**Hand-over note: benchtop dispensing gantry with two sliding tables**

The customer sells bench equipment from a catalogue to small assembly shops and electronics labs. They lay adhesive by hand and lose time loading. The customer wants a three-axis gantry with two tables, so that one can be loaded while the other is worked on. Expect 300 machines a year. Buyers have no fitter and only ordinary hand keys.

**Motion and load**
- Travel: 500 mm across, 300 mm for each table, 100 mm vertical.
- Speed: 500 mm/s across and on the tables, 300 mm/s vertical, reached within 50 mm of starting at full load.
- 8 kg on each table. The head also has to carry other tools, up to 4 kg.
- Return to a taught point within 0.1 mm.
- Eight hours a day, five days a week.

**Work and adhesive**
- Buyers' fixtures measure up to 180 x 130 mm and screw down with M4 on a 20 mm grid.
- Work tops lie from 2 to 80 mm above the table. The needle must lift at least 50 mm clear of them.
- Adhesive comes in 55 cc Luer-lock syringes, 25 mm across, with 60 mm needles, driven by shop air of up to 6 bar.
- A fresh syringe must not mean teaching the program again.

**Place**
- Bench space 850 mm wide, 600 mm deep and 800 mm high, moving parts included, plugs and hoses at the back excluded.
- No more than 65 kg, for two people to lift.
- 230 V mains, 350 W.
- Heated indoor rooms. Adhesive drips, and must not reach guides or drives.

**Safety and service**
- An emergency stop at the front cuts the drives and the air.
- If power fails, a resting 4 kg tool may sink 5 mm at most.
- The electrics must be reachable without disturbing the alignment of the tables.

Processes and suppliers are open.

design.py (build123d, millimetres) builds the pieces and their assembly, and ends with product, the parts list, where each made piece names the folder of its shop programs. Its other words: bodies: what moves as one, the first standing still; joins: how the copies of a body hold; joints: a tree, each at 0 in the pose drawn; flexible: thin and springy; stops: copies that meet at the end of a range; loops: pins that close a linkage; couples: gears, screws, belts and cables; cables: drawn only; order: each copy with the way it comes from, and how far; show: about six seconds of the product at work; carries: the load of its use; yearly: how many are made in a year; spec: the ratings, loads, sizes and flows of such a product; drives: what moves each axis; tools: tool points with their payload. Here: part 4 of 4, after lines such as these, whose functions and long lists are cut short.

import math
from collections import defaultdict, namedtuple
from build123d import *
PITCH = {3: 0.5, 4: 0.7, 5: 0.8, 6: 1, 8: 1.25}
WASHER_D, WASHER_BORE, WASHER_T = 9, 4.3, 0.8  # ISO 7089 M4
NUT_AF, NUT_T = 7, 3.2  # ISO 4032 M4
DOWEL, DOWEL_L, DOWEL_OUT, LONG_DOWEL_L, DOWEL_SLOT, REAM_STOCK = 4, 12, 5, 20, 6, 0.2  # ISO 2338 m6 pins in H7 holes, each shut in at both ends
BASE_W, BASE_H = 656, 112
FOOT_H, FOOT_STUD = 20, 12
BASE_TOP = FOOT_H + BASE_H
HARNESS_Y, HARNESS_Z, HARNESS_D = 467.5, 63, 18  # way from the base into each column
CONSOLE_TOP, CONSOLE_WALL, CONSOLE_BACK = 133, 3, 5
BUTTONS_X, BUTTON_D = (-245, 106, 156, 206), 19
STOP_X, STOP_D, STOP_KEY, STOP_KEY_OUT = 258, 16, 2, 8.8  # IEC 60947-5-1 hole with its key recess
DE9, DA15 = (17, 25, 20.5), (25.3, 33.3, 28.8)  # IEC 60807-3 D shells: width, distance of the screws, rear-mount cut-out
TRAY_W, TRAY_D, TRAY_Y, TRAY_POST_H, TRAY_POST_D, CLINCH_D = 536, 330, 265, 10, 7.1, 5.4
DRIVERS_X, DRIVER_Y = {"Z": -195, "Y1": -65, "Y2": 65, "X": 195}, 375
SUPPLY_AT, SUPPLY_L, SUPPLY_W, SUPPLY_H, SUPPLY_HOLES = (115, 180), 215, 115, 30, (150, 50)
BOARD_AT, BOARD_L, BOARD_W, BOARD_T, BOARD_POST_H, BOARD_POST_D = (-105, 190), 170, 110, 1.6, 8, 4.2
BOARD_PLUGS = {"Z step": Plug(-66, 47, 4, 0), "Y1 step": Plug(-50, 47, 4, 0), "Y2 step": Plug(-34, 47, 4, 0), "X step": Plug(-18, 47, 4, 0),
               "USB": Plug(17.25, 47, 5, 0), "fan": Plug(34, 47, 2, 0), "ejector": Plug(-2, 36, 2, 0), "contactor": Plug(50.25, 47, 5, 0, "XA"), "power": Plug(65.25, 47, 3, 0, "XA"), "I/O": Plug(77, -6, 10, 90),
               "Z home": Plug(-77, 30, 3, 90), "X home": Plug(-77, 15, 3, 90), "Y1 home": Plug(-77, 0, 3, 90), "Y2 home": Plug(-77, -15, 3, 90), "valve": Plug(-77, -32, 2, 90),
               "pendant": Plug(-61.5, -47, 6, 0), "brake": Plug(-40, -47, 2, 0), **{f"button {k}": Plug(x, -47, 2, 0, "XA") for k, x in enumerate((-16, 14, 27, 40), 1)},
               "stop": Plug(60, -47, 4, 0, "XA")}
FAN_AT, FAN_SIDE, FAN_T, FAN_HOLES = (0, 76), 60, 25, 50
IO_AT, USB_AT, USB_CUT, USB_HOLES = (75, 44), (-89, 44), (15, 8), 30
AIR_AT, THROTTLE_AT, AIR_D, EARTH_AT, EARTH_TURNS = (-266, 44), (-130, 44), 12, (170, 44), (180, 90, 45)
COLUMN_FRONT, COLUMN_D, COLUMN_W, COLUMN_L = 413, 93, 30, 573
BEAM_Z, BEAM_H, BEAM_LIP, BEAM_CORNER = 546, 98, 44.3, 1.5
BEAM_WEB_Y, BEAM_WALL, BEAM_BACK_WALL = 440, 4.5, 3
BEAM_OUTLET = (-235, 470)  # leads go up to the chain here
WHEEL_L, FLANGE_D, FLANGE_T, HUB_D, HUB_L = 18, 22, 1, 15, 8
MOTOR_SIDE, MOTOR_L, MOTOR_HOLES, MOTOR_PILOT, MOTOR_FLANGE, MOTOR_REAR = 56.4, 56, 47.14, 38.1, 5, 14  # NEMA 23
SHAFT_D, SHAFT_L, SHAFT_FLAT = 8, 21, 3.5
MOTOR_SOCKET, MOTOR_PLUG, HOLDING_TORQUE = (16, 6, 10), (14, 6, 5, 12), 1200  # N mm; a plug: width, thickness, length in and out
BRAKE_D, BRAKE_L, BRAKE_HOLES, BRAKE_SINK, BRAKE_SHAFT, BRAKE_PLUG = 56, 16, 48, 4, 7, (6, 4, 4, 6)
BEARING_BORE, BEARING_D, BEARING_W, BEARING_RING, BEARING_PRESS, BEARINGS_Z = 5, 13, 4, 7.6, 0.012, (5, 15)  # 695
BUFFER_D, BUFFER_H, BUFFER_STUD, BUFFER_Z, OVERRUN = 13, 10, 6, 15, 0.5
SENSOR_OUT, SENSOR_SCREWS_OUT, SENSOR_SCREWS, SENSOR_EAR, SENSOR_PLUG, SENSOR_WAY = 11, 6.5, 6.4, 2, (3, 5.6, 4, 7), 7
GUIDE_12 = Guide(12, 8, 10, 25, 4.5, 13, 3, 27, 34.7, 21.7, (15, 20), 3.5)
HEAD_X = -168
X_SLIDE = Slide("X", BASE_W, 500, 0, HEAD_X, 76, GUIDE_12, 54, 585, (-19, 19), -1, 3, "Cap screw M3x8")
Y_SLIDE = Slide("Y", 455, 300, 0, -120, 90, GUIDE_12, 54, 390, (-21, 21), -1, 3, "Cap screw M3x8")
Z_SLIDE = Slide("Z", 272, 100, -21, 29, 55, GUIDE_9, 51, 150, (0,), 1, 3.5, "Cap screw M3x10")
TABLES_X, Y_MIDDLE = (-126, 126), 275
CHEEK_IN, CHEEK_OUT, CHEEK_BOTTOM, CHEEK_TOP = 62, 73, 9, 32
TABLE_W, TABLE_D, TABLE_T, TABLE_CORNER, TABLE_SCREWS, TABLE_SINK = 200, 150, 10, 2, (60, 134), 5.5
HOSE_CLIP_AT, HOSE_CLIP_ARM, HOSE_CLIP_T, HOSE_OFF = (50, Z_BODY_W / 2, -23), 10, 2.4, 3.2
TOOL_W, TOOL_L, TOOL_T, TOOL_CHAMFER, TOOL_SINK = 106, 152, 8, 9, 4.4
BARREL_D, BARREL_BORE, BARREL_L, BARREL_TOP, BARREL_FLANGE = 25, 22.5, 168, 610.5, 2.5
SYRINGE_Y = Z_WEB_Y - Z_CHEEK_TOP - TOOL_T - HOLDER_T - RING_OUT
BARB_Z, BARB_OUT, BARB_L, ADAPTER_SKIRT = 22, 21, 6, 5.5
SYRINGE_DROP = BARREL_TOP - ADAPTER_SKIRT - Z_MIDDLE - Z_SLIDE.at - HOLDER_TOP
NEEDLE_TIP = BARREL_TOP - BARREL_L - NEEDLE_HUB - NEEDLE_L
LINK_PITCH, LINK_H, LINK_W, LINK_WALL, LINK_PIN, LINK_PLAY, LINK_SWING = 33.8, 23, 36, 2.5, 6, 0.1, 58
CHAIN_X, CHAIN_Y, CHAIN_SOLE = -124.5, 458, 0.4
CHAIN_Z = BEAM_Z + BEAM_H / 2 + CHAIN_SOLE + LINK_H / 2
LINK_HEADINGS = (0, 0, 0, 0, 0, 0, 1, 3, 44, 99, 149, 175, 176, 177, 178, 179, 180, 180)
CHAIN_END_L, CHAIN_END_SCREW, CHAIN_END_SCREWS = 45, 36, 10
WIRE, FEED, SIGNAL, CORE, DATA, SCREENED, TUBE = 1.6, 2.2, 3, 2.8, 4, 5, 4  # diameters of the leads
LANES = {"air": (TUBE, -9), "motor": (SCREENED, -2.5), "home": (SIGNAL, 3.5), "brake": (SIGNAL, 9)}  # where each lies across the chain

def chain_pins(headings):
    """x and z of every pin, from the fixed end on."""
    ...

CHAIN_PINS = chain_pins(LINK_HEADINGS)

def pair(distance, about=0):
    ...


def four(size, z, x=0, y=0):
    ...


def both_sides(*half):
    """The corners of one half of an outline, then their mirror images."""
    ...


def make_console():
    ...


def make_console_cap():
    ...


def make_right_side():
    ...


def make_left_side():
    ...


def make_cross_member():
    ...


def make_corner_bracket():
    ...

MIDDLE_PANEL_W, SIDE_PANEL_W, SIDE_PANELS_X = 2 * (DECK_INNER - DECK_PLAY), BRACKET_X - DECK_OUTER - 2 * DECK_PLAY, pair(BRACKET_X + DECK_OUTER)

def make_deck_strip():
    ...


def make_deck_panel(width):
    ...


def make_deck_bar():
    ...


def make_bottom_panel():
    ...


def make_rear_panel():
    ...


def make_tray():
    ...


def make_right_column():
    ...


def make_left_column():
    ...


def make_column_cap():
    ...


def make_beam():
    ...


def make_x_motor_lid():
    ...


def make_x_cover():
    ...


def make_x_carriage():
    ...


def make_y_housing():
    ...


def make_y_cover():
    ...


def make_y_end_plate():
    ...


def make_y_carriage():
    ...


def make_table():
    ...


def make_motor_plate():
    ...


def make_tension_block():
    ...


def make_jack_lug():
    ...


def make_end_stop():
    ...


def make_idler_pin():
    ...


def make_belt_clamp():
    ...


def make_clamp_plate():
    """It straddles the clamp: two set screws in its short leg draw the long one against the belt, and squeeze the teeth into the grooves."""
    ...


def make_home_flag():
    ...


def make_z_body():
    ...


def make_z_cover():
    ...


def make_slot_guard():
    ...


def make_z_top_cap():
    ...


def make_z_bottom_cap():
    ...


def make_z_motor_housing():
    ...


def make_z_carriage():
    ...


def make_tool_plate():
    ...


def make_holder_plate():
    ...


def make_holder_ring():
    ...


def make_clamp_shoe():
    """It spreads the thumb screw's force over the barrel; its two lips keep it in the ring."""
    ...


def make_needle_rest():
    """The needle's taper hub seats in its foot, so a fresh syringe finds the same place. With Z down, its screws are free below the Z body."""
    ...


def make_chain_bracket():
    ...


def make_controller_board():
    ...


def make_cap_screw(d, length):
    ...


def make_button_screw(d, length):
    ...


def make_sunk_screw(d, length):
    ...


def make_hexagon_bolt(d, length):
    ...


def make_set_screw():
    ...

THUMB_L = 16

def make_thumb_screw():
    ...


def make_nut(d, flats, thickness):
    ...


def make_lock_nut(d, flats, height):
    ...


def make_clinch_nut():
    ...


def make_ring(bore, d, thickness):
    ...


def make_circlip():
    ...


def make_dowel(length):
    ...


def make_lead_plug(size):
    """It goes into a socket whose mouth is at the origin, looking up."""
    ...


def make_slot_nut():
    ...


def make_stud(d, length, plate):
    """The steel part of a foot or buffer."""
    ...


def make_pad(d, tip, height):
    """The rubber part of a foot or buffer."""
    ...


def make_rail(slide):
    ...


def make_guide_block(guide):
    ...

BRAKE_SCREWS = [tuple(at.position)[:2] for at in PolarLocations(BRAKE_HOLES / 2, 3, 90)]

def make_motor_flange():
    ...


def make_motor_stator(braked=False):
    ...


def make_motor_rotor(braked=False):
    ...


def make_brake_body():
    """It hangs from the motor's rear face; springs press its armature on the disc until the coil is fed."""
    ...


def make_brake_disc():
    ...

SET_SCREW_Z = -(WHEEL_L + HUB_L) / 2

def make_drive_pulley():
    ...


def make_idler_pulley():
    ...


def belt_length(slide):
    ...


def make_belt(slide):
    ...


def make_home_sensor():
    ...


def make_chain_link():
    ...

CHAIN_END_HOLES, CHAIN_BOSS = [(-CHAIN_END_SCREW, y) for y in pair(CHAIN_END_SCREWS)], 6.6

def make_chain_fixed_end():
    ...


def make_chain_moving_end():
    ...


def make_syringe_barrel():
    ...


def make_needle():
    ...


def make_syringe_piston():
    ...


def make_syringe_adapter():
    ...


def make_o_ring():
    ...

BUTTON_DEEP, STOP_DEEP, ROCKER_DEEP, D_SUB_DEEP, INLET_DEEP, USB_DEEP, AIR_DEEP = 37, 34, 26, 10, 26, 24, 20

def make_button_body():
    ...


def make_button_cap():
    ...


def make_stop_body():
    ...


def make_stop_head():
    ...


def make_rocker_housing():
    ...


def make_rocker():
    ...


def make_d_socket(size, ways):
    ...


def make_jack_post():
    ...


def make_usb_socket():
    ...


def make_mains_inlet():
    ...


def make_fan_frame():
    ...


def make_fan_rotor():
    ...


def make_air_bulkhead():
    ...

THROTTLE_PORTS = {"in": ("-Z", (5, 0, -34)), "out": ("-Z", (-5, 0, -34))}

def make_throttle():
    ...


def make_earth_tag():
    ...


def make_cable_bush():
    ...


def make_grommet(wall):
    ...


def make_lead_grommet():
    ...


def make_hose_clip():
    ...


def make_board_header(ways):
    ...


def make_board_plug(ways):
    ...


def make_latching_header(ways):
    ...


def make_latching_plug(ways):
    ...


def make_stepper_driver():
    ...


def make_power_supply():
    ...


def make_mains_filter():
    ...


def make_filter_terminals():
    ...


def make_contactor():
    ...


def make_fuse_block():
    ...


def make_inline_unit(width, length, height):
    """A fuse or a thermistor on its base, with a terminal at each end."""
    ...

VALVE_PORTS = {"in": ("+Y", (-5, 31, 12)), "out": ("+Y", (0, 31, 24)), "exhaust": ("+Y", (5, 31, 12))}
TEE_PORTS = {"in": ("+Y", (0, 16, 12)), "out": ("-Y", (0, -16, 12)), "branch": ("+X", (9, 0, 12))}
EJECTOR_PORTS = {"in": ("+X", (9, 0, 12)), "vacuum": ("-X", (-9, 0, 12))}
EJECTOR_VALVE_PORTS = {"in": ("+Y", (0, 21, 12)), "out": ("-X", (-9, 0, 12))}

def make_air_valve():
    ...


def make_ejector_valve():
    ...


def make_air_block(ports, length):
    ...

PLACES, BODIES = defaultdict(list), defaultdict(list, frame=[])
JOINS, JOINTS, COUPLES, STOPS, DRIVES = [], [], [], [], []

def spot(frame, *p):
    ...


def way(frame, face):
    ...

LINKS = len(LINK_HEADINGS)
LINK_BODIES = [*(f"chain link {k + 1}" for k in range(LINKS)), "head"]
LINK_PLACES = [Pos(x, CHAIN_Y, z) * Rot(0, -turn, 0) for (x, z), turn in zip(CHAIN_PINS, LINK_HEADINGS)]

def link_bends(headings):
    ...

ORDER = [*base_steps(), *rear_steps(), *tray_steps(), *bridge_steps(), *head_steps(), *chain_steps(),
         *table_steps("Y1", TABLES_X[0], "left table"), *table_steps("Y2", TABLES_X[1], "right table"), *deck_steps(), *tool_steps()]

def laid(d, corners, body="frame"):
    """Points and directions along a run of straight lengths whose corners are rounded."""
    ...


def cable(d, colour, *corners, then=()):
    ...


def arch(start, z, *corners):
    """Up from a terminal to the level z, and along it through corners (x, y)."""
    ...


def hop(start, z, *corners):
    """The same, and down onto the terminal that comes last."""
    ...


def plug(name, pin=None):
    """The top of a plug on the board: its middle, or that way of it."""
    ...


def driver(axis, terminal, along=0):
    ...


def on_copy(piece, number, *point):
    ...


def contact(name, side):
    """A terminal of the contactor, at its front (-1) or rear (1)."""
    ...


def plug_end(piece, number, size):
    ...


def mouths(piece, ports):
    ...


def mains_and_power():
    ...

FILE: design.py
def base_leads():
    leads = [cable(SIGNAL, "grey", *hop(plug(f"{axis} step"), z, (plug(f"{axis} step")[0], 319), (driver(axis, "step")[0], 319), driver(axis, "step")))
             for axis, z in zip(DRIVERS_X, (61, 61, 64.5, 68))]
    tabs = [(f"button {k}", pin, "Button body", k, (x, 0), BUTTON_DEEP, y) for k, y in enumerate((62, 62, 73, 78), 1) for pin, x in enumerate(pair(11))]
    tabs += [("stop", pin, "Emergency stop body", 1, p[:2], STOP_DEEP, 84) for pin, p in enumerate(four((7, 7), 0))]
    for name, pin, piece, k, tab, deep, y in tabs:
        start, behind, lane = plug(name, pin), on_copy(piece, k, *tab, -48), y + 2 * pin * (1 if k > 1 or name == "stop" else -1)
        leads.append(cable(WIRE, ("yellow", "black")[pin % 2], *arch(start, behind[2], (start[0], lane), (behind[0], lane)), behind, on_copy(piece, k, *tab, -deep)))
    for pin, (colour, side) in enumerate((("red", -1), ("black", 1))):
        fan, coil = on_copy("Fan frame", 1, 0.2 - FAN_SIDE / 2, 0, FAN_T / 2 + side), on_copy("Air valve", 1, 3 * side, -35, 13)
        shutter = on_copy("Ejector valve", 1, 7, 2 * side, 25)
        leads += [cable(WIRE, colour, *arch(plug("fan", pin), 72, (plug("fan", pin)[0], fan[1])), fan),
                  cable(WIRE, colour, *arch(plug("valve", pin), 60, (coil[0], plug("valve", pin)[1])), (coil[0], plug("valve", pin)[1], coil[2]), coil),
                  cable(WIRE, colour, *arch(plug("ejector", pin), shutter[2], (plug("ejector", pin)[0], shutter[1])), shutter)]
    for pin, end in enumerate(contact(name, side) for name in ("coil", "mirror") for side in (-1, 1)):
        leads.append(cable(WIRE, ("red", "black", "yellow", "black")[pin], *hop(plug("contactor", pin), 74 + 2 * pin, (95, end[1]), end)))
    for k, axis, x, z in ((2, "Y1", -210, 66), (3, "Y2", -206, 63)):
        end, sensor = plug(f"{axis} home"), plug_end("Sensor plug", k + 1, SENSOR_PLUG)
        start, socket = driver(axis, "motor"), plug_end("Motor plug", k, MOTOR_PLUG)
        leads += [cable(SIGNAL, "grey", *hop(end, z, (x, end[1]), (x, sensor[1]), sensor)), cable(SCREENED, "black", *arch(start, socket[2], (socket[0], 400)), socket)]
    usb, io, pendant = on_copy("USB socket", 1, 0, 0, -USB_DEEP), on_copy("IO socket", 1, 0, 0, -D_SUB_DEEP), on_copy("Pendant socket", 1, 0, 0, -D_SUB_DEEP)
    return [*leads, cable(DATA, "black", *arch(plug("USB"), 72, (usb[0], 425)), (usb[0], 465, usb[2]), usb),
            cable(SCREENED, "grey", *arch(plug("I/O"), 70, (-3, 215)), (-3, 250, io[2]), (-3, 445, io[2]), (io[0], 445, io[2]), io),
            cable(DATA, "grey", *arch(plug("pendant"), 72, (-220, 143)), (pendant[0], 85, pendant[2]), pendant)]


def up_column(side, y, top, drop=0):
    """Through the side member and up the column's rear void."""
    x = side * (BASE_W / 2 + COLUMN_W / 2 + drop)
    return [(side * 285, y, HARNESS_Z - drop), (x, y, HARNESS_Z - drop), (x, y, top)]


def to_head(name, colour, base, head, then=(), drop=0):
    """From the base through the left column and the beam, along the chain in its lane, and onto the head."""
    (d, across), y, (x, z) = LANES[name], base[-1][1], CHAIN_PINS[-1]
    riser, lane, level = BEAM_OUTLET[0] - 8 - 2 * drop, CHAIN_Y + across, BEAM_Z + drop
    links = [[body, spot(at, LINK_PITCH / 2, across, 0), way(at, "+X")] for body, at in zip(LINK_BODIES, LINK_PLACES)]
    beam = [*[(riser, y + BEAM_OUTLET[1] - HARNESS_Y, h) for h in (level, CHAIN_Z)], (CHAIN_X - CHAIN_END_L - 10, lane, CHAIN_Z), (CHAIN_X - LINK_PITCH / 2, lane, CHAIN_Z)]
    return cable(d, colour, *base, *up_column(-1, y, level, drop), *beam, then=[*links, *laid(d, [(x - LINK_PITCH / 2, lane, z), (head[0][0], lane, z), *head], "head"), *then])


def bridge_leads():
    x_motor, z_motor, brake = plug_end("Motor plug", 1, MOTOR_PLUG), plug_end("Z motor plug", 1, MOTOR_PLUG), plug_end("Brake plug", 1, BRAKE_PLUG)
    x_home, z_home = [plug_end("Sensor plug", k, SENSOR_PLUG) for k in (1, 2)]
    motor_y, home_y, under = HARNESS_Y + 0.5, HARNESS_Y + 5, BEAM_Z - 36
    return [cable(SCREENED, "black", *arch(driver("X", "motor"), 76, (driver("X", "motor")[0], HARNESS_Y)), *up_column(1, HARNESS_Y, under),
                  (x_motor[0] - 20, HARNESS_Y, under), (x_motor[0] - 20, *x_motor[1:]), x_motor),
            cable(SIGNAL, "grey", *arch(plug("X home"), 71, (-212, plug("X home")[1]), (-212, 420)), (-212, HARNESS_Y, HARNESS_Z - 5.5), *up_column(-1, HARNESS_Y, BEAM_Z + 7, 5.5),
                  (-322, HARNESS_Y, BEAM_Z + 7), (x_home[0], 455, BEAM_Z + 7), (x_home[0], 455, x_home[2]), x_home),
            to_head("motor", "black", arch(driver("Z", "motor"), 76, (driver("Z", "motor")[0], motor_y)), [(z_motor[0] - 20, *z_motor[1:]), z_motor]),
            to_head("home", "grey", arch(plug("Z home"), 79, (-207, plug("Z home")[1]), (-207, home_y)), [*[(x, z_motor[1], z_home[2]) for x in (z_home[0] - 30, z_home[0])], z_home]),
            to_head("brake", "orange", arch(plug("brake"), 80, (-216, plug("brake")[1]), (-216, HARNESS_Y + 4.5)), [(brake[0], brake[1] + 13, brake[2]), brake], drop=-4.5)]


def air_tubes():
    (inlet, outlet, exhaust), (tee, through, branch) = mouths("Air valve", VALVE_PORTS), mouths("Air tee", TEE_PORTS)
    (bleed, throttled), (nozzle, vacuum) = mouths("Suck-back throttle", THROTTLE_PORTS), mouths("Vacuum ejector", EJECTOR_PORTS)
    valve_in, valve_out = mouths("Ejector valve", EJECTOR_VALVE_PORTS)
    union, barb, clip = on_copy("Air bulkhead", 1, 0, 0, -AIR_DEEP), on_copy("Syringe adapter", 1, -BARB_OUT, 0, BARB_Z), on_copy("Hose clip", 1, 0, 0, HOSE_OFF)
    side = HEAD_X - TOOL_W / 2 - 5
    loop = [["tool slide", [side + 4, 360, 490], [0, -1, 0]]]  # it hangs in a loop that follows the syringe down
    return [cable(TUBE, "blue", union, (union[0], 375, union[2]), (tee[0], 332, tee[2]), tee), cable(TUBE, "blue", through, inlet),
            cable(TUBE, "blue", throttled, valve_in), cable(TUBE, "blue", valve_out, nozzle),
            *[cable(TUBE, "blue", start, (end[0], *start[1:]), end) for start, end in ((branch, bleed), (vacuum, exhaust))],
            to_head("air", "white", [outlet, (outlet[0], 255, outlet[2]), (-262, 285, outlet[2]), (-262, HARNESS_Y - 4.5, HARNESS_Z)], [(*clip[:2], 680), (*clip[:2], clip[2] - 10)],
                    loop + laid(TUBE, [(side, 325, 600), (side, 325, barb[2]), (side, *barb[1:]), barb], "syringe"))]


CABLES = [*mains_and_power(), *base_leads(), *bridge_leads(), *air_tubes()]


def chain_pose(x):
    """The chain's pins with the head moved by x: the bend rolls along the links, and opens until the upper run meets its bracket."""
    marks = [0, *LINK_HEADINGS, 180]
    middle, goal = sum(1 - h / 180 for h in LINK_HEADINGS), CHAIN_PINS[-1]
    shift, spread = x / (2 * LINK_PITCH), 1

    def heading(k):
        s = min(max((k + 0.5 - middle - shift) / spread + middle + 0.5, 0), LINKS + 0.999)
        return marks[int(s)] + (marks[int(s) + 1] - marks[int(s)]) * (s % 1)

    for _ in range(40):
        end = chain_pins(map(heading, range(LINKS)))[-1]
        shift += (goal[0] + x - end[0]) / (2 * LINK_PITCH)
        spread *= (goal[1] - CHAIN_Z) / (end[1] - CHAIN_Z)
    bends = zip(link_bends([heading(k) for k in range(LINKS)]), link_bends(LINK_HEADINGS))
    return {f"chain pin {k + 1}": round(now - drawn, 3) for k, (now, drawn) in enumerate(bends) if k < LINKS - 2}


def cross(x0, x1, seconds, **tables):
    """The head goes from x0 to x1 with its chain, while the tables named go from their first value to their second."""
    count = math.ceil(abs(x1 - x0) / 15)
    between = lambda a, b, k: round(a + (b - a) * k / count, 2)
    return [{"move": {"X": between(x0, x1, k), **{name: between(*ends, k) for name, ends in tables.items()}, **chain_pose(between(x0, x1, k))},
             "seconds": round(seconds / count, 3), "steady": True} for k in range(1, count + 1)]


def bead(table, x0, x1, *first):
    """The needle comes down to that table, lays a rectangle, and lifts."""
    return [{"move": {"Z": -Z_SLIDE.travel}, "seconds": 0.4}, *first, {"move": {table: 95}, "seconds": 0.4}, *cross(x0, x1, 0.3), {"move": {table: 185}, "seconds": 0.4},
            *cross(x1, x0, 0.3), {"move": {"Z": 0}, "seconds": 0.4}]


def set_needle(height):
    return {"move": {"rest height": height, "syringe height": height}, "seconds": 0.5}


X_HOME, X_FAR = pair(X_SLIDE.travel, -HEAD_X)
SHOW = [*cross(0, X_HOME, 0.4, Y1=(0, 185)), *cross(X_HOME, 0, 0.2), *bead("Y1", 0, 75, set_needle(-SYRINGE_DROP)), *cross(0, 255, 0.6, Y1=(185, 0), Y2=(0, 185)),
        *bead("Y2", 255, 330), *cross(255, X_FAR, 0.4), *cross(X_FAR, 0, 0.9, Y2=(185, 0)), set_needle(0)]


def copies(piece, shape):
    return [place * shape for place in PLACES[piece]]


def thread(d, start, end, male=False, pitch=None):
    return {"male": male, "d": d, "pitch": pitch or PITCH[d], "from": list(start), "to": list(end)}


def tapped(d, points, depth):
    return [thread(d, p, (p[0], p[1], p[2] + depth)) for p in points]


def made(material, finish, *names):
    return {name: {"folder": name.lower().replace(" ", "_"), "material": material, "finish": finish} for name in names}


def bought(name, material, finish, grams, *threads):
    return {"bought": name, "material": material, "finish": finish, "grams": grams, **({"threads": list(threads)} if threads else {})}


def standard(kind, norm, finish):
    return {piece: {"bought": f"{norm} {piece.split()[-1]}", "finish": finish} for piece in PLACES if piece.startswith(kind + " M")}


def slide_parts(slide):
    guide, belt = slide.guide, belt_length(slide)
    style, rating, rail_grams, block_grams = ("standard", 2.84, 0.65, 34) if guide is GUIDE_12 else ("long", 2.55, 0.38, 26)
    name = f"profile rail and carriage miniature {guide.width}, {style}, {slide.rail} long, {rating} kN"
    return {f"{slide.letter} rail": bought(name, "bearing steel", "ground steel", round(rail_grams * slide.rail)),
            f"{slide.letter} guide block": bought(name, "bearing steel", "ground steel", block_grams, *tapped(3, four(guide.holes, guide.top), -guide.thread)),
            f"{slide.letter} belt": {**bought(f"timing belt HTD 3M, 3 mm pitch, 15 wide, endless, {belt:.0f} long", "rubber", "black rubber", round(0.033 * belt)), "flexible": True}}


if __name__ == "__main__":
    assembly = Compound(children=[
        *copies("Console", make_console()),  # Console
        *copies("Right side", make_right_side()),  # Right side
        *copies("Left side", make_left_side()),  # Left side
        *copies("Cross member", make_cross_member()),  # Cross member
        *copies("Corner bracket", make_corner_bracket()),  # Corner bracket
        *copies("Right column", make_right_column()),  # Right column
        *copies("Left column", make_left_column()),  # Left column
        *copies("Beam", make_beam()),  # Beam
        *copies("X cover", make_x_cover()),  # X cover
        *copies("X carriage", make_x_carriage()),  # X carriage
        *copies("Y housing", make_y_housing()),  # Y housing
        *copies("Y cover", make_y_cover()),  # Y cover
        *copies("Y carriage", make_y_carriage()),  # Y carriage
        *copies("Z body", make_z_body()),  # Z body
        *copies("Z cover", make_z_cover()),  # Z cover
        *copies("Z motor housing", make_z_motor_housing()),  # Z motor housing
        *copies("Z carriage", make_z_carriage()),  # Z carriage
        *copies("Table", make_table()),  # Table
        *copies("Motor plate", make_motor_plate()),  # Motor plate
        *copies("Tension block", make_tension_block()),  # Tension block
        *copies("Jack lug", make_jack_lug()),  # Jack lug
        *copies("End stop", make_end_stop()),  # End stop
        *copies("Belt clamp", make_belt_clamp()),  # Belt clamp
        *copies("Z top cap", make_z_top_cap()),  # Z top cap
        *copies("Z bottom cap", make_z_bottom_cap()),  # Z bottom cap
        *copies("Tool plate", make_tool_plate()),  # Tool plate
        *copies("Holder plate", make_holder_plate()),  # Holder plate
        *copies("Holder ring", make_holder_ring()),  # Holder ring
        *copies("Clamp shoe", make_clamp_shoe()),  # Clamp shoe
        *copies("Needle rest", make_needle_rest()),  # Needle rest
        *copies("Deck strip", make_deck_strip()),  # Deck strip
        *copies("Middle deck panel", make_deck_panel(MIDDLE_PANEL_W)),  # Middle deck panel
        *copies("Side deck panel", make_deck_panel(SIDE_PANEL_W)),  # Side deck panel
        *copies("Deck bar", make_deck_bar()),  # Deck bar
        *copies("Console cap", make_console_cap()),  # Console cap
        *copies("Y end plate", make_y_end_plate()),  # Y end plate
        *copies("Column cap", make_column_cap()),  # Column cap
        *copies("X motor lid", make_x_motor_lid()),  # X motor lid
        *copies("Clamp plate", make_clamp_plate()),  # Clamp plate
        *copies("Home flag", make_home_flag()),  # Home flag
        *copies("Chain bracket", make_chain_bracket()),  # Chain bracket
        *copies("Idler pin", make_idler_pin()),  # Idler pin
        *copies("Slot guard", make_slot_guard()),  # Slot guard
        *copies("Bottom panel", make_bottom_panel()),  # Bottom panel
        *copies("Rear panel", make_rear_panel()),  # Rear panel
        *copies("Tray", make_tray()),  # Tray
        *copies("Controller board", make_controller_board()),  # Controller board
        *copies("X rail", make_rail(X_SLIDE)),  # X rail
        *copies("X guide block", make_guide_block(X_SLIDE.guide)),  # X guide block
        *copies("X belt", make_belt(X_SLIDE)),  # X belt
        *copies("Y rail", make_rail(Y_SLIDE)),  # Y rail
        *copies("Y guide block", make_guide_block(Y_SLIDE.guide)),  # Y guide block
        *copies("Y belt", make_belt(Y_SLIDE)),  # Y belt
        *copies("Z rail", make_rail(Z_SLIDE)),  # Z rail
        *copies("Z guide block", make_guide_block(Z_SLIDE.guide)),  # Z guide block
        *copies("Z belt", make_belt(Z_SLIDE)),  # Z belt
        *copies("Motor flange", make_motor_flange()),  # Motor flange
        *copies("Motor stator", make_motor_stator()),  # Motor stator
        *copies("Motor rotor", make_motor_rotor()),  # Motor rotor
        *copies("Motor plug", make_lead_plug(MOTOR_PLUG)),  # Motor plug
        *copies("Z motor flange", make_motor_flange()),  # Z motor flange
        *copies("Z motor stator", make_motor_stator(braked=True)),  # Z motor stator
        *copies("Z motor rotor", make_motor_rotor(braked=True)),  # Z motor rotor
        *copies("Z motor plug", make_lead_plug(MOTOR_PLUG)),  # Z motor plug
        *copies("Brake body", make_brake_body()),  # Brake body
        *copies("Brake disc", make_brake_disc()),  # Brake disc
        *copies("Brake plug", make_lead_plug(BRAKE_PLUG)),  # Brake plug
        *copies("Drive pulley", make_drive_pulley()),  # Drive pulley
        *copies("Idler pulley", make_idler_pulley()),  # Idler pulley
        *copies("Bearing inner ring", make_ring(BEARING_BORE, BEARING_RING, BEARING_W)),  # Bearing inner ring
        *copies("Bearing outer ring", make_ring(BEARING_RING + 0.1, BEARING_D, BEARING_W)),  # Bearing outer ring
        *copies("Bearing spacer", make_ring(BEARING_BORE + 0.1, 7, BEARINGS_Z[1] - BEARINGS_Z[0] - BEARING_W)),  # Bearing spacer
        *copies("Circlip", make_circlip()),  # Circlip
        *copies("Dowel pin 4x12", make_dowel(DOWEL_L)),  # Dowel pin 4x12
        *copies("Dowel pin 4x20", make_dowel(LONG_DOWEL_L)),  # Dowel pin 4x20
        *copies("Buffer stud", make_stud(4, BUFFER_STUD, BUFFER_D)),  # Buffer stud
        *copies("Buffer", make_pad(BUFFER_D, BUFFER_D, BUFFER_H)),  # Buffer
        *copies("Foot stud", make_stud(8, FOOT_STUD, 40)),  # Foot stud
        *copies("Foot", make_pad(40, 34, FOOT_H)),  # Foot
        *copies("Home sensor", make_home_sensor()),  # Home sensor
        *copies("Sensor plug", make_lead_plug(SENSOR_PLUG)),  # Sensor plug
        *copies("Chain link", make_chain_link()),  # Chain link
        *copies("Chain fixed end", make_chain_fixed_end()),  # Chain fixed end
        *copies("Chain moving end", make_chain_moving_end()),  # Chain moving end
        *copies("Syringe barrel", make_syringe_barrel()),  # Syringe barrel
        *copies("Syringe adapter", make_syringe_adapter()),  # Syringe adapter
        *copies("Syringe piston", make_syringe_piston()),  # Syringe piston
        *copies("Needle", make_needle()),  # Needle
        *copies("Adapter seal", make_o_ring()),  # Adapter seal
        *copies("Thumb screw", make_thumb_screw()),  # Thumb screw
        *copies("Button body", make_button_body()),  # Button body
        *copies("Button cap", make_button_cap()),  # Button cap
        *copies("Button nut", make_nut(BUTTON_D, 22, 3)),  # Button nut
        *copies("Emergency stop body", make_stop_body()),  # Emergency stop body
        *copies("Emergency stop head", make_stop_head()),  # Emergency stop head
        *copies("Emergency stop nut", make_nut(STOP_D, 19, 3)),  # Emergency stop nut
        *copies("Mains switch housing", make_rocker_housing()),  # Mains switch housing
        *copies("Mains switch rocker", make_rocker()),  # Mains switch rocker
        *copies("Pendant socket", make_d_socket(DE9, 9)),  # Pendant socket
        *copies("IO socket", make_d_socket(DA15, 15)),  # IO socket
        *copies("Jack post", make_jack_post()),  # Jack post
        *copies("USB socket", make_usb_socket()),  # USB socket
        *copies("Mains inlet", make_mains_inlet()),  # Mains inlet
        *copies("Earth tag", make_earth_tag()),  # Earth tag
        *copies("Fan frame", make_fan_frame()),  # Fan frame
        *copies("Fan rotor", make_fan_rotor()),  # Fan rotor
        *copies("Air bulkhead", make_air_bulkhead()),  # Air bulkhead
        *copies("Air bulkhead nut", make_nut(AIR_D, 15, 3)),  # Air bulkhead nut
        *copies("Air valve", make_air_valve()),  # Air valve
        *copies("Air tee", make_air_block(TEE_PORTS, 26)),  # Air tee
        *copies("Vacuum ejector", make_air_block(EJECTOR_PORTS, 36)),  # Vacuum ejector
        *copies("Ejector valve", make_ejector_valve()),  # Ejector valve
        *copies("Suck-back throttle", make_throttle()),  # Suck-back throttle
        *copies("Throttle nut", make_nut(AIR_D, 15, 3)),  # Throttle nut
        *copies("Stepper driver", make_stepper_driver()),  # Stepper driver
        *copies("Power supply", make_power_supply()),  # Power supply
        *copies("Mains filter", make_mains_filter()),  # Mains filter
        *copies("Filter terminals", make_filter_terminals()),  # Filter terminals
        *copies("Cable bush", make_cable_bush()),  # Cable bush
        *copies("Outlet grommet", make_grommet(BEAM_WALL)),  # Outlet grommet
        *copies("Console grommet", make_grommet(CONSOLE_BACK)),  # Console grommet
        *copies("Lead grommet", make_lead_grommet()),  # Lead grommet
        *copies("Hose clip", make_hose_clip()),  # Hose clip
        *copies("Stop contactor", make_contactor()),  # Stop contactor
        *copies("Inrush limiter", make_inline_unit(7, 30, 40)),  # Inrush limiter
        *copies("Fuse block", make_fuse_block()),  # Fuse block
        *copies("Control fuse", make_inline_unit(10, 24, 20)),  # Control fuse
        *copies("Board header 2", make_board_header(2)),  # Board header 2
        *copies("Board header 3", make_board_header(3)),  # Board header 3
        *copies("Board header 4", make_board_header(4)),  # Board header 4
        *copies("Board header 5", make_board_header(5)),  # Board header 5
        *copies("Board header 6", make_board_header(6)),  # Board header 6
        *copies("Board header 10", make_board_header(10)),  # Board header 10
        *copies("Board plug 2", make_board_plug(2)),  # Board plug 2
        *copies("Board plug 3", make_board_plug(3)),  # Board plug 3
        *copies("Board plug 4", make_board_plug(4)),  # Board plug 4
        *copies("Board plug 5", make_board_plug(5)),  # Board plug 5
        *copies("Board plug 6", make_board_plug(6)),  # Board plug 6
        *copies("Board plug 10", make_board_plug(10)),  # Board plug 10
        *copies("Latching header 2", make_latching_header(2)),  # Latching header 2
        *copies("Latching header 3", make_latching_header(3)),  # Latching header 3
        *copies("Latching header 4", make_latching_header(4)),  # Latching header 4
        *copies("Latching header 5", make_latching_header(5)),  # Latching header 5
        *copies("Latching plug 2", make_latching_plug(2)),  # Latching plug 2
        *copies("Latching plug 3", make_latching_plug(3)),  # Latching plug 3
        *copies("Latching plug 4", make_latching_plug(4)),  # Latching plug 4
        *copies("Latching plug 5", make_latching_plug(5)),  # Latching plug 5
        *copies("Board standoff", make_ring(3, BOARD_POST_D, BOARD_POST_H)),  # Board standoff
        *copies("Tray standoff", make_ring(4, TRAY_POST_D, TRAY_POST_H)),  # Tray standoff
        *copies("Slot nut", make_slot_nut()),  # Slot nut
        *copies("Cap screw M6x40", make_cap_screw(6, 40)),  # Cap screw M6x40
        *copies("Cap screw M5x10", make_cap_screw(5, 10)),  # Cap screw M5x10
        *copies("Cap screw M4x10", make_cap_screw(4, 10)),  # Cap screw M4x10
        *copies("Cap screw M3x8", make_cap_screw(3, 8)),  # Cap screw M3x8
        *copies("Cap screw M3x12", make_cap_screw(3, 12)),  # Cap screw M3x12
        *copies("Cap screw M5x12", make_cap_screw(5, 12)),  # Cap screw M5x12
        *copies("Cap screw M6x20", make_cap_screw(6, 20)),  # Cap screw M6x20
        *copies("Cap screw M3x10", make_cap_screw(3, 10)),  # Cap screw M3x10
        *copies("Cap screw M3x16", make_cap_screw(3, 16)),  # Cap screw M3x16
        *copies("Button screw M4x6", make_button_screw(4, 6)),  # Button screw M4x6
        *copies("Button screw M4x10", make_button_screw(4, 10)),  # Button screw M4x10
        *copies("Button screw M3x6", make_button_screw(3, 6)),  # Button screw M3x6
        *copies("Button screw M3x8", make_button_screw(3, 8)),  # Button screw M3x8
        *copies("Button screw M3x20", make_button_screw(3, 20)),  # Button screw M3x20
        *copies("Button screw M4x40", make_button_screw(4, 40)),  # Button screw M4x40
        *copies("Button screw M4x16", make_button_screw(4, 16)),  # Button screw M4x16
        *copies("Button screw M4x8", make_button_screw(4, 8)),  # Button screw M4x8
        *copies("Button screw M4x12", make_button_screw(4, 12)),  # Button screw M4x12
        *copies("Black button screw M3x8", make_button_screw(3, 8)),  # Black button screw M3x8
        *copies("Countersunk screw M4x16", make_sunk_screw(4, 16)),  # Countersunk screw M4x16
        *copies("Countersunk screw M4x8", make_sunk_screw(4, 8)),  # Countersunk screw M4x8
        *copies("Countersunk screw M3x10", make_sunk_screw(3, 10)),  # Countersunk screw M3x10
        *copies("Countersunk screw M4x20", make_sunk_screw(4, 20)),  # Countersunk screw M4x20
        *copies("Countersunk screw M3x14", make_sunk_screw(3, 14)),  # Countersunk screw M3x14
        *copies("Set screw M3x4", make_set_screw()),  # Set screw M3x4
        *copies("Washer M4", make_ring(WASHER_BORE, WASHER_D, WASHER_T)),  # Washer M4
        *copies("Nut M4", make_nut(4, NUT_AF, NUT_T)),  # Nut M4
        *copies("Lock nut M4", make_lock_nut(4, NUT_AF, 5)),  # Lock nut M4
        *copies("Lock nut M3", make_lock_nut(3, 5.5, 3.9)),  # Lock nut M3
        *copies("Clinch nut M4", make_clinch_nut()),  # Clinch nut M4
        *copies("Hexagon bolt M4x16", make_hexagon_bolt(4, 16)),  # Hexagon bolt M4x16
    ])

ANODISED, BLACK = "#e2e3e3 anodised", "black plastic"
MOTOR = "hybrid stepper motor NEMA 23, 56 long, D shaft 8, 1.2 N m, 3 A, with socket and plug"
Z_MOTOR = "hybrid stepper motor NEMA 23, 56 long, double D shaft 8, tapped rear cap, 1.2 N m, 3 A, with socket and plug"
BRAKE = "slim spring-applied power-off brake 56 x 16, D bore 8, 1.2 N m, 24 V DC 8 W, closes in 20 ms, with socket and plug"
SENSOR = "slotted optical home switch, 5 mm slot, NPN, 5 to 24 V, with socket and plug"
CHAIN = "cable chain 18 x 25, R35, 18 links that snap open, with end brackets and strain relief"
BUTTON = "stainless push button 19 mm, flat head, momentary, 24 V 3 A"
STOP = "emergency stop button 16 mm, 25 mm head, twist release, 2 NC"
ROCKER = "rocker switch KCD4, lit, 2-pole, snap-in, 250 V 16 A"
FAN = "axial fan 60 x 60 x 25, 24 V 2 W, 38 m3/h"
FOOT = "tapered rubber machine foot 40 x 20 with stud M8"
BUFFER = "polyurethane bump stop 13 x 10, 80 Shore A, with stud M4"
SYRINGE = "dispensing syringe set 55 cc: Luer lock barrel, piston, air adapter with two O-rings, and blunt steel needle 18G x 60"
FILTER = "mains filter 250 V 6 A, chassis mount"
BULKHEAD = "push-in bulkhead union M12, 4 mm tube, 10 bar"
THROTTLE = "needle throttle valve, panel mount M12, 4 mm push-in, 10 bar"

product = {
    "name": "Benchtop dispensing gantry robot with two tables",
    "yearly": 300,
    "pieces": {
        **made("aluminium 6063-T6", ANODISED, "Console", "Right side", "Left side", "Cross member", "Corner bracket", "Right column", "Left column", "Beam", "X cover",
               "Y housing", "Y cover", "Z body", "Z cover", "Z motor housing", "Deck bar"),
        **made("aluminium 6061-T6", ANODISED, "Table", "Motor plate", "Tension block", "Jack lug", "End stop", "Belt clamp", "Z top cap", "Z bottom cap", "Tool plate", "Holder plate", "Holder ring",
               "X carriage", "Y carriage", "Z carriage"),
        **made("aluminium 5052-H32", ANODISED, "Deck strip", "Middle deck panel", "Side deck panel"),
        **made("stainless steel 304", "stainless steel", "Console cap", "Y end plate", "Column cap", "X motor lid", "Clamp plate", "Home flag", "Chain bracket", "Needle rest"),
        **made("alloy steel 42CrMo4", "blackened steel", "Idler pin"),
        **made("PVC", BLACK, "Slot guard"),
        **made("steel DC01", "light grey paint", "Bottom panel", "Rear panel"),
        **made("galvanised steel DX51D", "zinc steel", "Tray"),
        **made("PA12", "white plastic", "Clamp shoe"),
        **made("FR4", "green", "Controller board"),
        **slide_parts(X_SLIDE), **slide_parts(Y_SLIDE), **slide_parts(Z_SLIDE),
        "Motor flange": bought(MOTOR, "die-cast aluminium", "aluminium", 45),
        "Motor stator": bought(MOTOR, "laminated steel", "black paint", 440),
        "Motor rotor": bought(MOTOR, "steel", "ground steel", 215),
        "Motor plug": bought(MOTOR, "PA66", "white plastic", 1),
        "Z motor flange": bought(Z_MOTOR, "die-cast aluminium", "aluminium", 45),
        "Z motor stator": bought(Z_MOTOR, "laminated steel", "black paint", 440, *tapped(3, [(*p, -MOTOR_L) for p in BRAKE_SCREWS], 5)),
        "Z motor rotor": bought(Z_MOTOR, "steel", "ground steel", 219),
        "Z motor plug": bought(Z_MOTOR, "PA66", "white plastic", 1),
        "Brake body": bought(BRAKE, "steel", "zinc steel", 220),
        "Brake disc": bought(BRAKE, "steel", "blackened steel", 15),
        "Brake plug": bought(BRAKE, "PA66", "white plastic", 0.25),
        "Drive pulley": bought("timing pulley HTD 3M, 20 teeth, 15 mm belt, bore 8", "aluminium 6061", "aluminium", 13,
                               thread(3, (SHAFT_D / 2, 0, SET_SCREW_Z), (HUB_D / 2, 0, SET_SCREW_Z)), thread(3, (0, SHAFT_D / 2, SET_SCREW_Z), (0, HUB_D / 2, SET_SCREW_Z))),
        "Idler pulley": bought("timing idler pulley HTD 3M, 20 teeth, 15 mm belt, bored 13 for two bearings", "aluminium 6061", "aluminium", 6),
        "Bearing inner ring": {"bought": "BEARING 695"},
        "Bearing outer ring": {"bought": "BEARING 695"},
        "Bearing spacer": bought("steel spacer tube 5.1 x 7 x 6", "zinc steel", "zinc steel", 0.8),
        "Circlip": {**bought("shaft circlip DIN 471 5 x 0.6, groove 4.8 x 0.7", "spring steel", "blackened steel", 0.09), "flexible": True},
        **{f"Dowel pin {DOWEL}x{length}": {"bought": f"ISO2338 {DOWEL}x{length}"} for length in (DOWEL_L, LONG_DOWEL_L)},
        "Buffer stud": bought(BUFFER, "zinc steel", "zinc steel", 2.7, thread(4, (0, 0, 0), (0, 0, -BUFFER_STUD), True)),
        "Buffer": bought(BUFFER, "polyurethane rubber", "black rubber", 1.3),
        "Foot stud": bought(FOOT, "zinc steel", "zinc steel", 25, thread(8, (0, 0, 0), (0, 0, -FOOT_STUD), True)),
        "Foot": bought(FOOT, "rubber", "black rubber", 23),
        "Home sensor": bought(SENSOR, "PBT", BLACK, 3),
        "Sensor plug": bought(SENSOR, "PA66", "white plastic", 0.2),
        "Chain link": bought(CHAIN, "PA6", BLACK, 9),
        "Chain fixed end": bought(CHAIN, "PA6", BLACK, 12),
        "Chain moving end": bought(CHAIN, "PA6", BLACK, 14, *tapped(3, [(*p, LINK_H / 2 - CHAIN_BOSS) for p in CHAIN_END_HOLES], CHAIN_BOSS + CHAIN_SOLE)),
        "Syringe barrel": bought(SYRINGE, "PP", "clear", 16),
        "Syringe adapter": bought(SYRINGE, "acetal (POM)", "white plastic", 30),
        "Adapter seal": bought(SYRINGE, "silicone", "red rubber", 0.25),
        "Syringe piston": bought(SYRINGE, "PP", "clear", 1.2),
        "Needle": bought(SYRINGE, "stainless steel 304", "stainless steel", 3),
        "Thumb screw": bought("knurled thumb screw M4 x 16", "stainless steel", "stainless steel", 6, thread(4, (0, 0, 0), (0, 0, -THUMB_L), True)),
        "Button body": bought(BUTTON, "stainless steel 304", "stainless steel", 22, thread(BUTTON_D, (0, 0, 0), (0, 0, -16), True, 1)),
        "Button cap": bought(BUTTON, "stainless steel 304", "stainless steel", 5),
        "Button nut": bought(BUTTON, "nickel brass", "nickel", 3, thread(BUTTON_D, (0, 0, 0), (0, 0, 3), pitch=1)),
        "Emergency stop body": bought(STOP, "PA6", BLACK, 10, thread(STOP_D, (0, 0, 0), (0, 0, -10), True, 1)),
        "Emergency stop head": bought(STOP, "PA6", "red plastic", 5),
        "Emergency stop nut": bought(STOP, "PA6", "grey plastic", 1, thread(STOP_D, (0, 0, 0), (0, 0, 3), pitch=1)),
        "Mains switch housing": bought(ROCKER, "PA66", BLACK, 12),
        "Mains switch rocker": bought(ROCKER, "PC", "red plastic", 4),
        "Pendant socket": bought("D-sub socket DE-9, panel mount", "steel", "blackened steel", 8, *tapped(3, both_sides((DE9[1] / 2, 0, 0)), -5)),
        "IO socket": bought("D-sub socket DA-15, panel mount", "steel", "nickel", 11, *tapped(3, both_sides((DA15[1] / 2, 0, 0)), -5)),
        "Jack post": bought("D-sub jack screw M3 x 7", "nickel brass", "nickel", 1, thread(3, (0, 0, 0), (0, 0, -7), True)),
        "USB socket": bought("USB A socket, panel mount", "PVC", BLACK, 9, *tapped(3, both_sides((USB_HOLES / 2, 0, 0)), -7)),
        "Mains inlet": bought("mains inlet IEC C14, screwed, 250 V 10 A, with fuse drawer and T4A fuse", "PA6", BLACK, 18),
        "Earth tag": bought("earth ring terminal M4, toothed", "copper", "tin", 1),
        "Fan frame": bought(FAN, "PBT", BLACK, 38),
        "Fan rotor": bought(FAN, "PBT", "dark grey plastic", 26),
        "Air bulkhead": bought(BULKHEAD, "nickel brass", "nickel", 18, thread(AIR_D, (0, 0, 0), (0, 0, 4 - AIR_DEEP), True, 1)),
        "Air bulkhead nut": bought(BULKHEAD, "nickel brass", "nickel", 2, thread(AIR_D, (0, 0, 0), (0, 0, 3), pitch=1)),
        "Air valve": bought("pneumatic solenoid valve 3/2, direct acting, vacuum to 7 bar, 4 mm push-in, 24 V DC 3 W, closed at rest", "aluminium", "dark grey paint", 105),
        "Air tee": bought("push-in tee block, 4 mm tube, 10 bar", "PBT", BLACK, 12),
        "Vacuum ejector": bought("vacuum ejector, 0.5 mm nozzle, with silencer, 4 mm push-in", "PBT", "grey plastic", 18),
        "Ejector valve": bought("miniature solenoid valve 2/2, direct acting, 1 mm orifice, 0 to 7 bar, 4 mm push-in, 24 V DC 2 W, closed at rest", "aluminium", "dark grey paint", 45),
        "Suck-back throttle": bought(THROTTLE, "nickel brass", "nickel", 35, thread(AIR_D, (0, 0, 0), (0, 0, 7), True, 1)),
        "Throttle nut": bought(THROTTLE, "nickel brass", "nickel", 2, thread(AIR_D, (0, 0, 0), (0, 0, 3), pitch=1)),
        "Stepper driver": bought("microstepping driver DM542, 20 to 50 V, 4.2 A", "aluminium", "black paint", 280),
        "Power supply": bought("enclosed power supply 24 V 350 W, 14.6 A, 115 or 230 V, 215 x 115 x 30", "aluminium", "aluminium", 760, *tapped(4, four(SUPPLY_HOLES, 0), 5)),
        "Mains filter": bought(FILTER, "steel", "nickel", 95),
        "Filter terminals": bought(FILTER, "PA66", BLACK, 8),
        "Cable bush": bought("split nylon snap bush for cables, 16 x 18 x 30", "PA6", BLACK, 2),

        "Outlet grommet": bought("oblong rubber grommet for a 30 x 20 opening", "rubber", "black rubber", 1.7),
        "Console grommet": bought("oblong rubber grommet for a 30 x 20 opening, 5 mm wall", "rubber", "black rubber", 1.8),
        "Lead grommet": bought("rubber grommet for a 10 mm hole, bore 7, 3 mm wall", "rubber", "black rubber", 0.4),
        "Hose clip": bought("nylon P-clip 4 mm, 10 wide, M4, black", "PA6", BLACK, 0.55),
        "Stop contactor": bought("mini contactor, 3 NO 20 A at 24 V DC and 1 NC mirror contact (IEC 60947-4-1), coil 24 V DC 1.8 W, screw mount", "PA66", "grey plastic", 220),
        "Inrush limiter": bought("NTC inrush current limiter 0.25 ohm 30 A, 30 mm disc, on a terminal base", "PA66", BLACK, 26),
        "Fuse block": bought("fuse block, 4 ways with negative bus, 32 V 30 A, with four 5 A blade fuses", "PA66", BLACK, 70),
        "Control fuse": bought("chassis fuse holder 5 x 20 with screw terminals and T2A fuse", "PA66", BLACK, 14),
        **{f"Board {half} {ways}": bought(f"JST XH connector, {ways} ways, keyed header and plug, 3 A", "PA66", "white plastic", round(0.05 + 0.07 * ways, 2))
           for half in ("header", "plug") for ways in sorted({p.ways for p in BOARD_PLUGS.values() if p.series == "XH"})},
        **{f"Latching {half} {ways}": bought(f"JST XA connector, {ways} ways, keyed header and latching plug, 3 A", "PA66", "white plastic", round(0.08 + 0.08 * ways, 2))
           for half in ("header", "plug") for ways in sorted({p.ways for p in BOARD_PLUGS.values() if p.series == "XA"})},
        "Board standoff": {"bought": "STANDOFF M3x8"},
        "Tray standoff": {"bought": "STANDOFF M4x10"},
        "Slot nut": bought("T-slot nut for profile, slot 6, M6, steel", "mild steel", "zinc steel", 6, thread(6, (0, 0, 0.9), (0, 0, -5))),
        **standard("Cap screw", "ISO4762", "stainless steel"), **standard("Button screw", "ISO7380", "stainless steel"), **standard("Black button screw", "ISO7380", "blackened steel"),
        **standard("Countersunk screw", "ISO10642", "stainless steel"), **standard("Set screw", "ISO4026", "blackened steel"),
        **standard("Washer", "ISO7089", "zinc steel"), **standard("Nut", "ISO4032", "zinc steel"), **standard("Lock nut", "ISO10511", "zinc steel"),
        **standard("Clinch nut", "CLINCH", "zinc steel"), **standard("Hexagon bolt", "ISO4017", "stainless steel"),
    },
    "bodies": dict(BODIES),
    "joins": JOINS,
    "joints": JOINTS,
    "stops": STOPS,
    "couples": COUPLES,
    "loops": [{"between": [LINK_BODIES[0], "frame"], "at": [CHAIN_X, CHAIN_Y, CHAIN_Z], "axis": [0, 1, 0]}],
    "drives": DRIVES,
    "tools": [{"on": "Needle-1", "at": [HEAD_X, SYRINGE_Y, NEEDLE_TIP], "payload_kg": 4},  # a tool of that weight is screwed to the tool plate
              *[{"on": f"Table-{k + 1}", "at": [x, Y_MIDDLE + Y_SLIDE.at, BASE_TOP + CHEEK_TOP + TABLE_T], "payload_kg": 8} for k, x in enumerate(TABLES_X)]],
    "carries": [{"on": ["Table-1"], "newtons": 80}, {"on": ["Table-2"], "newtons": 80}, {"on": ["Tool plate-1"], "newtons": 40}],
    # Mains 230 V, 2 A: fused inlet, two-pole rocker, filter, supply.
    # Earth: from the inlet to its own nut on the rear panel's stud, and from there a wire each to filter, supply and console; the frame's screws bear on masked metal.
    # 24 V control, 1 A of the supply's 14.6 A: a T2A fuse at the supply, two cores to the board, which makes 5 V (1 A) and 3.3 V (0.3 A).
    # 24 V motors, 8 A at peak: supply, inrush limiter (80 A from cold), two poles of the stop contactor in series, fuse block, a 5 A fuse and two cores to each driver (4.2 A).
    # Motors X, Y1, Y2, Z (3 A): each has its driver and a screened lead with a plug; X goes up the right column, Z up the left one and through the chain.
    # Each driver takes step, direction and disable from its own plug on the board; a controller in reset disables all four and closes the brake.
    # Home sensors X, Y1, Y2, Z (5 V): a three-core lead each, plugged at both ends, to the board's home inputs; X up the left column, Z through the chain too.
    # Emergency stop: one contact opens the coils of contactor, brake and both valves, which cuts the drives, holds Z and shuts the air; the other tells the board.
    # The board starts only if the contactor's mirror contact shows it open, and closes the brake when the supply sinks below 21 V.
    # Four buttons, pendant (RS-232), USB and I/O: a lead each to the board. Fan (2 W), contactor coil (1.8 W), air valve (3 W) and ejector valve (2 W): the board's 24 V outputs.
    # Plugs on the board: XH 2 fan, valves and brake; XH 3 home sensors; XH 4 drivers; XH 5 USB; XH 6 pendant; XH 10 I/O; XA 2 buttons; XA 3 supply; XA 4 stop; XA 5 contactor.
    # Air, up to 6 bar from a regulator outside: rear bulkhead, tee, valve, left column, chain, syringe adapter.
    # Suck-back: the tee feeds the ejector through the throttle on the rear panel and the ejector valve, which is open while the contactor is closed;
    # at rest the air valve vents the syringe into the ejector's vacuum.
    "cables": CABLES,
    "order": ORDER,
    "show": SHOW,
    "spec": {"size": [BASE_W + 2 * COLUMN_W, None, None], "grams": 55000, "volts": 230, "watts": 350,
             "flows": [{"of": "adhesive", "bar": 6, "in": [HEAD_X, SYRINGE_Y, BARREL_TOP - BARREL_L / 2], "out": [HEAD_X, SYRINGE_Y, NEEDLE_TIP + 1], "bore": 0.8}]},
}
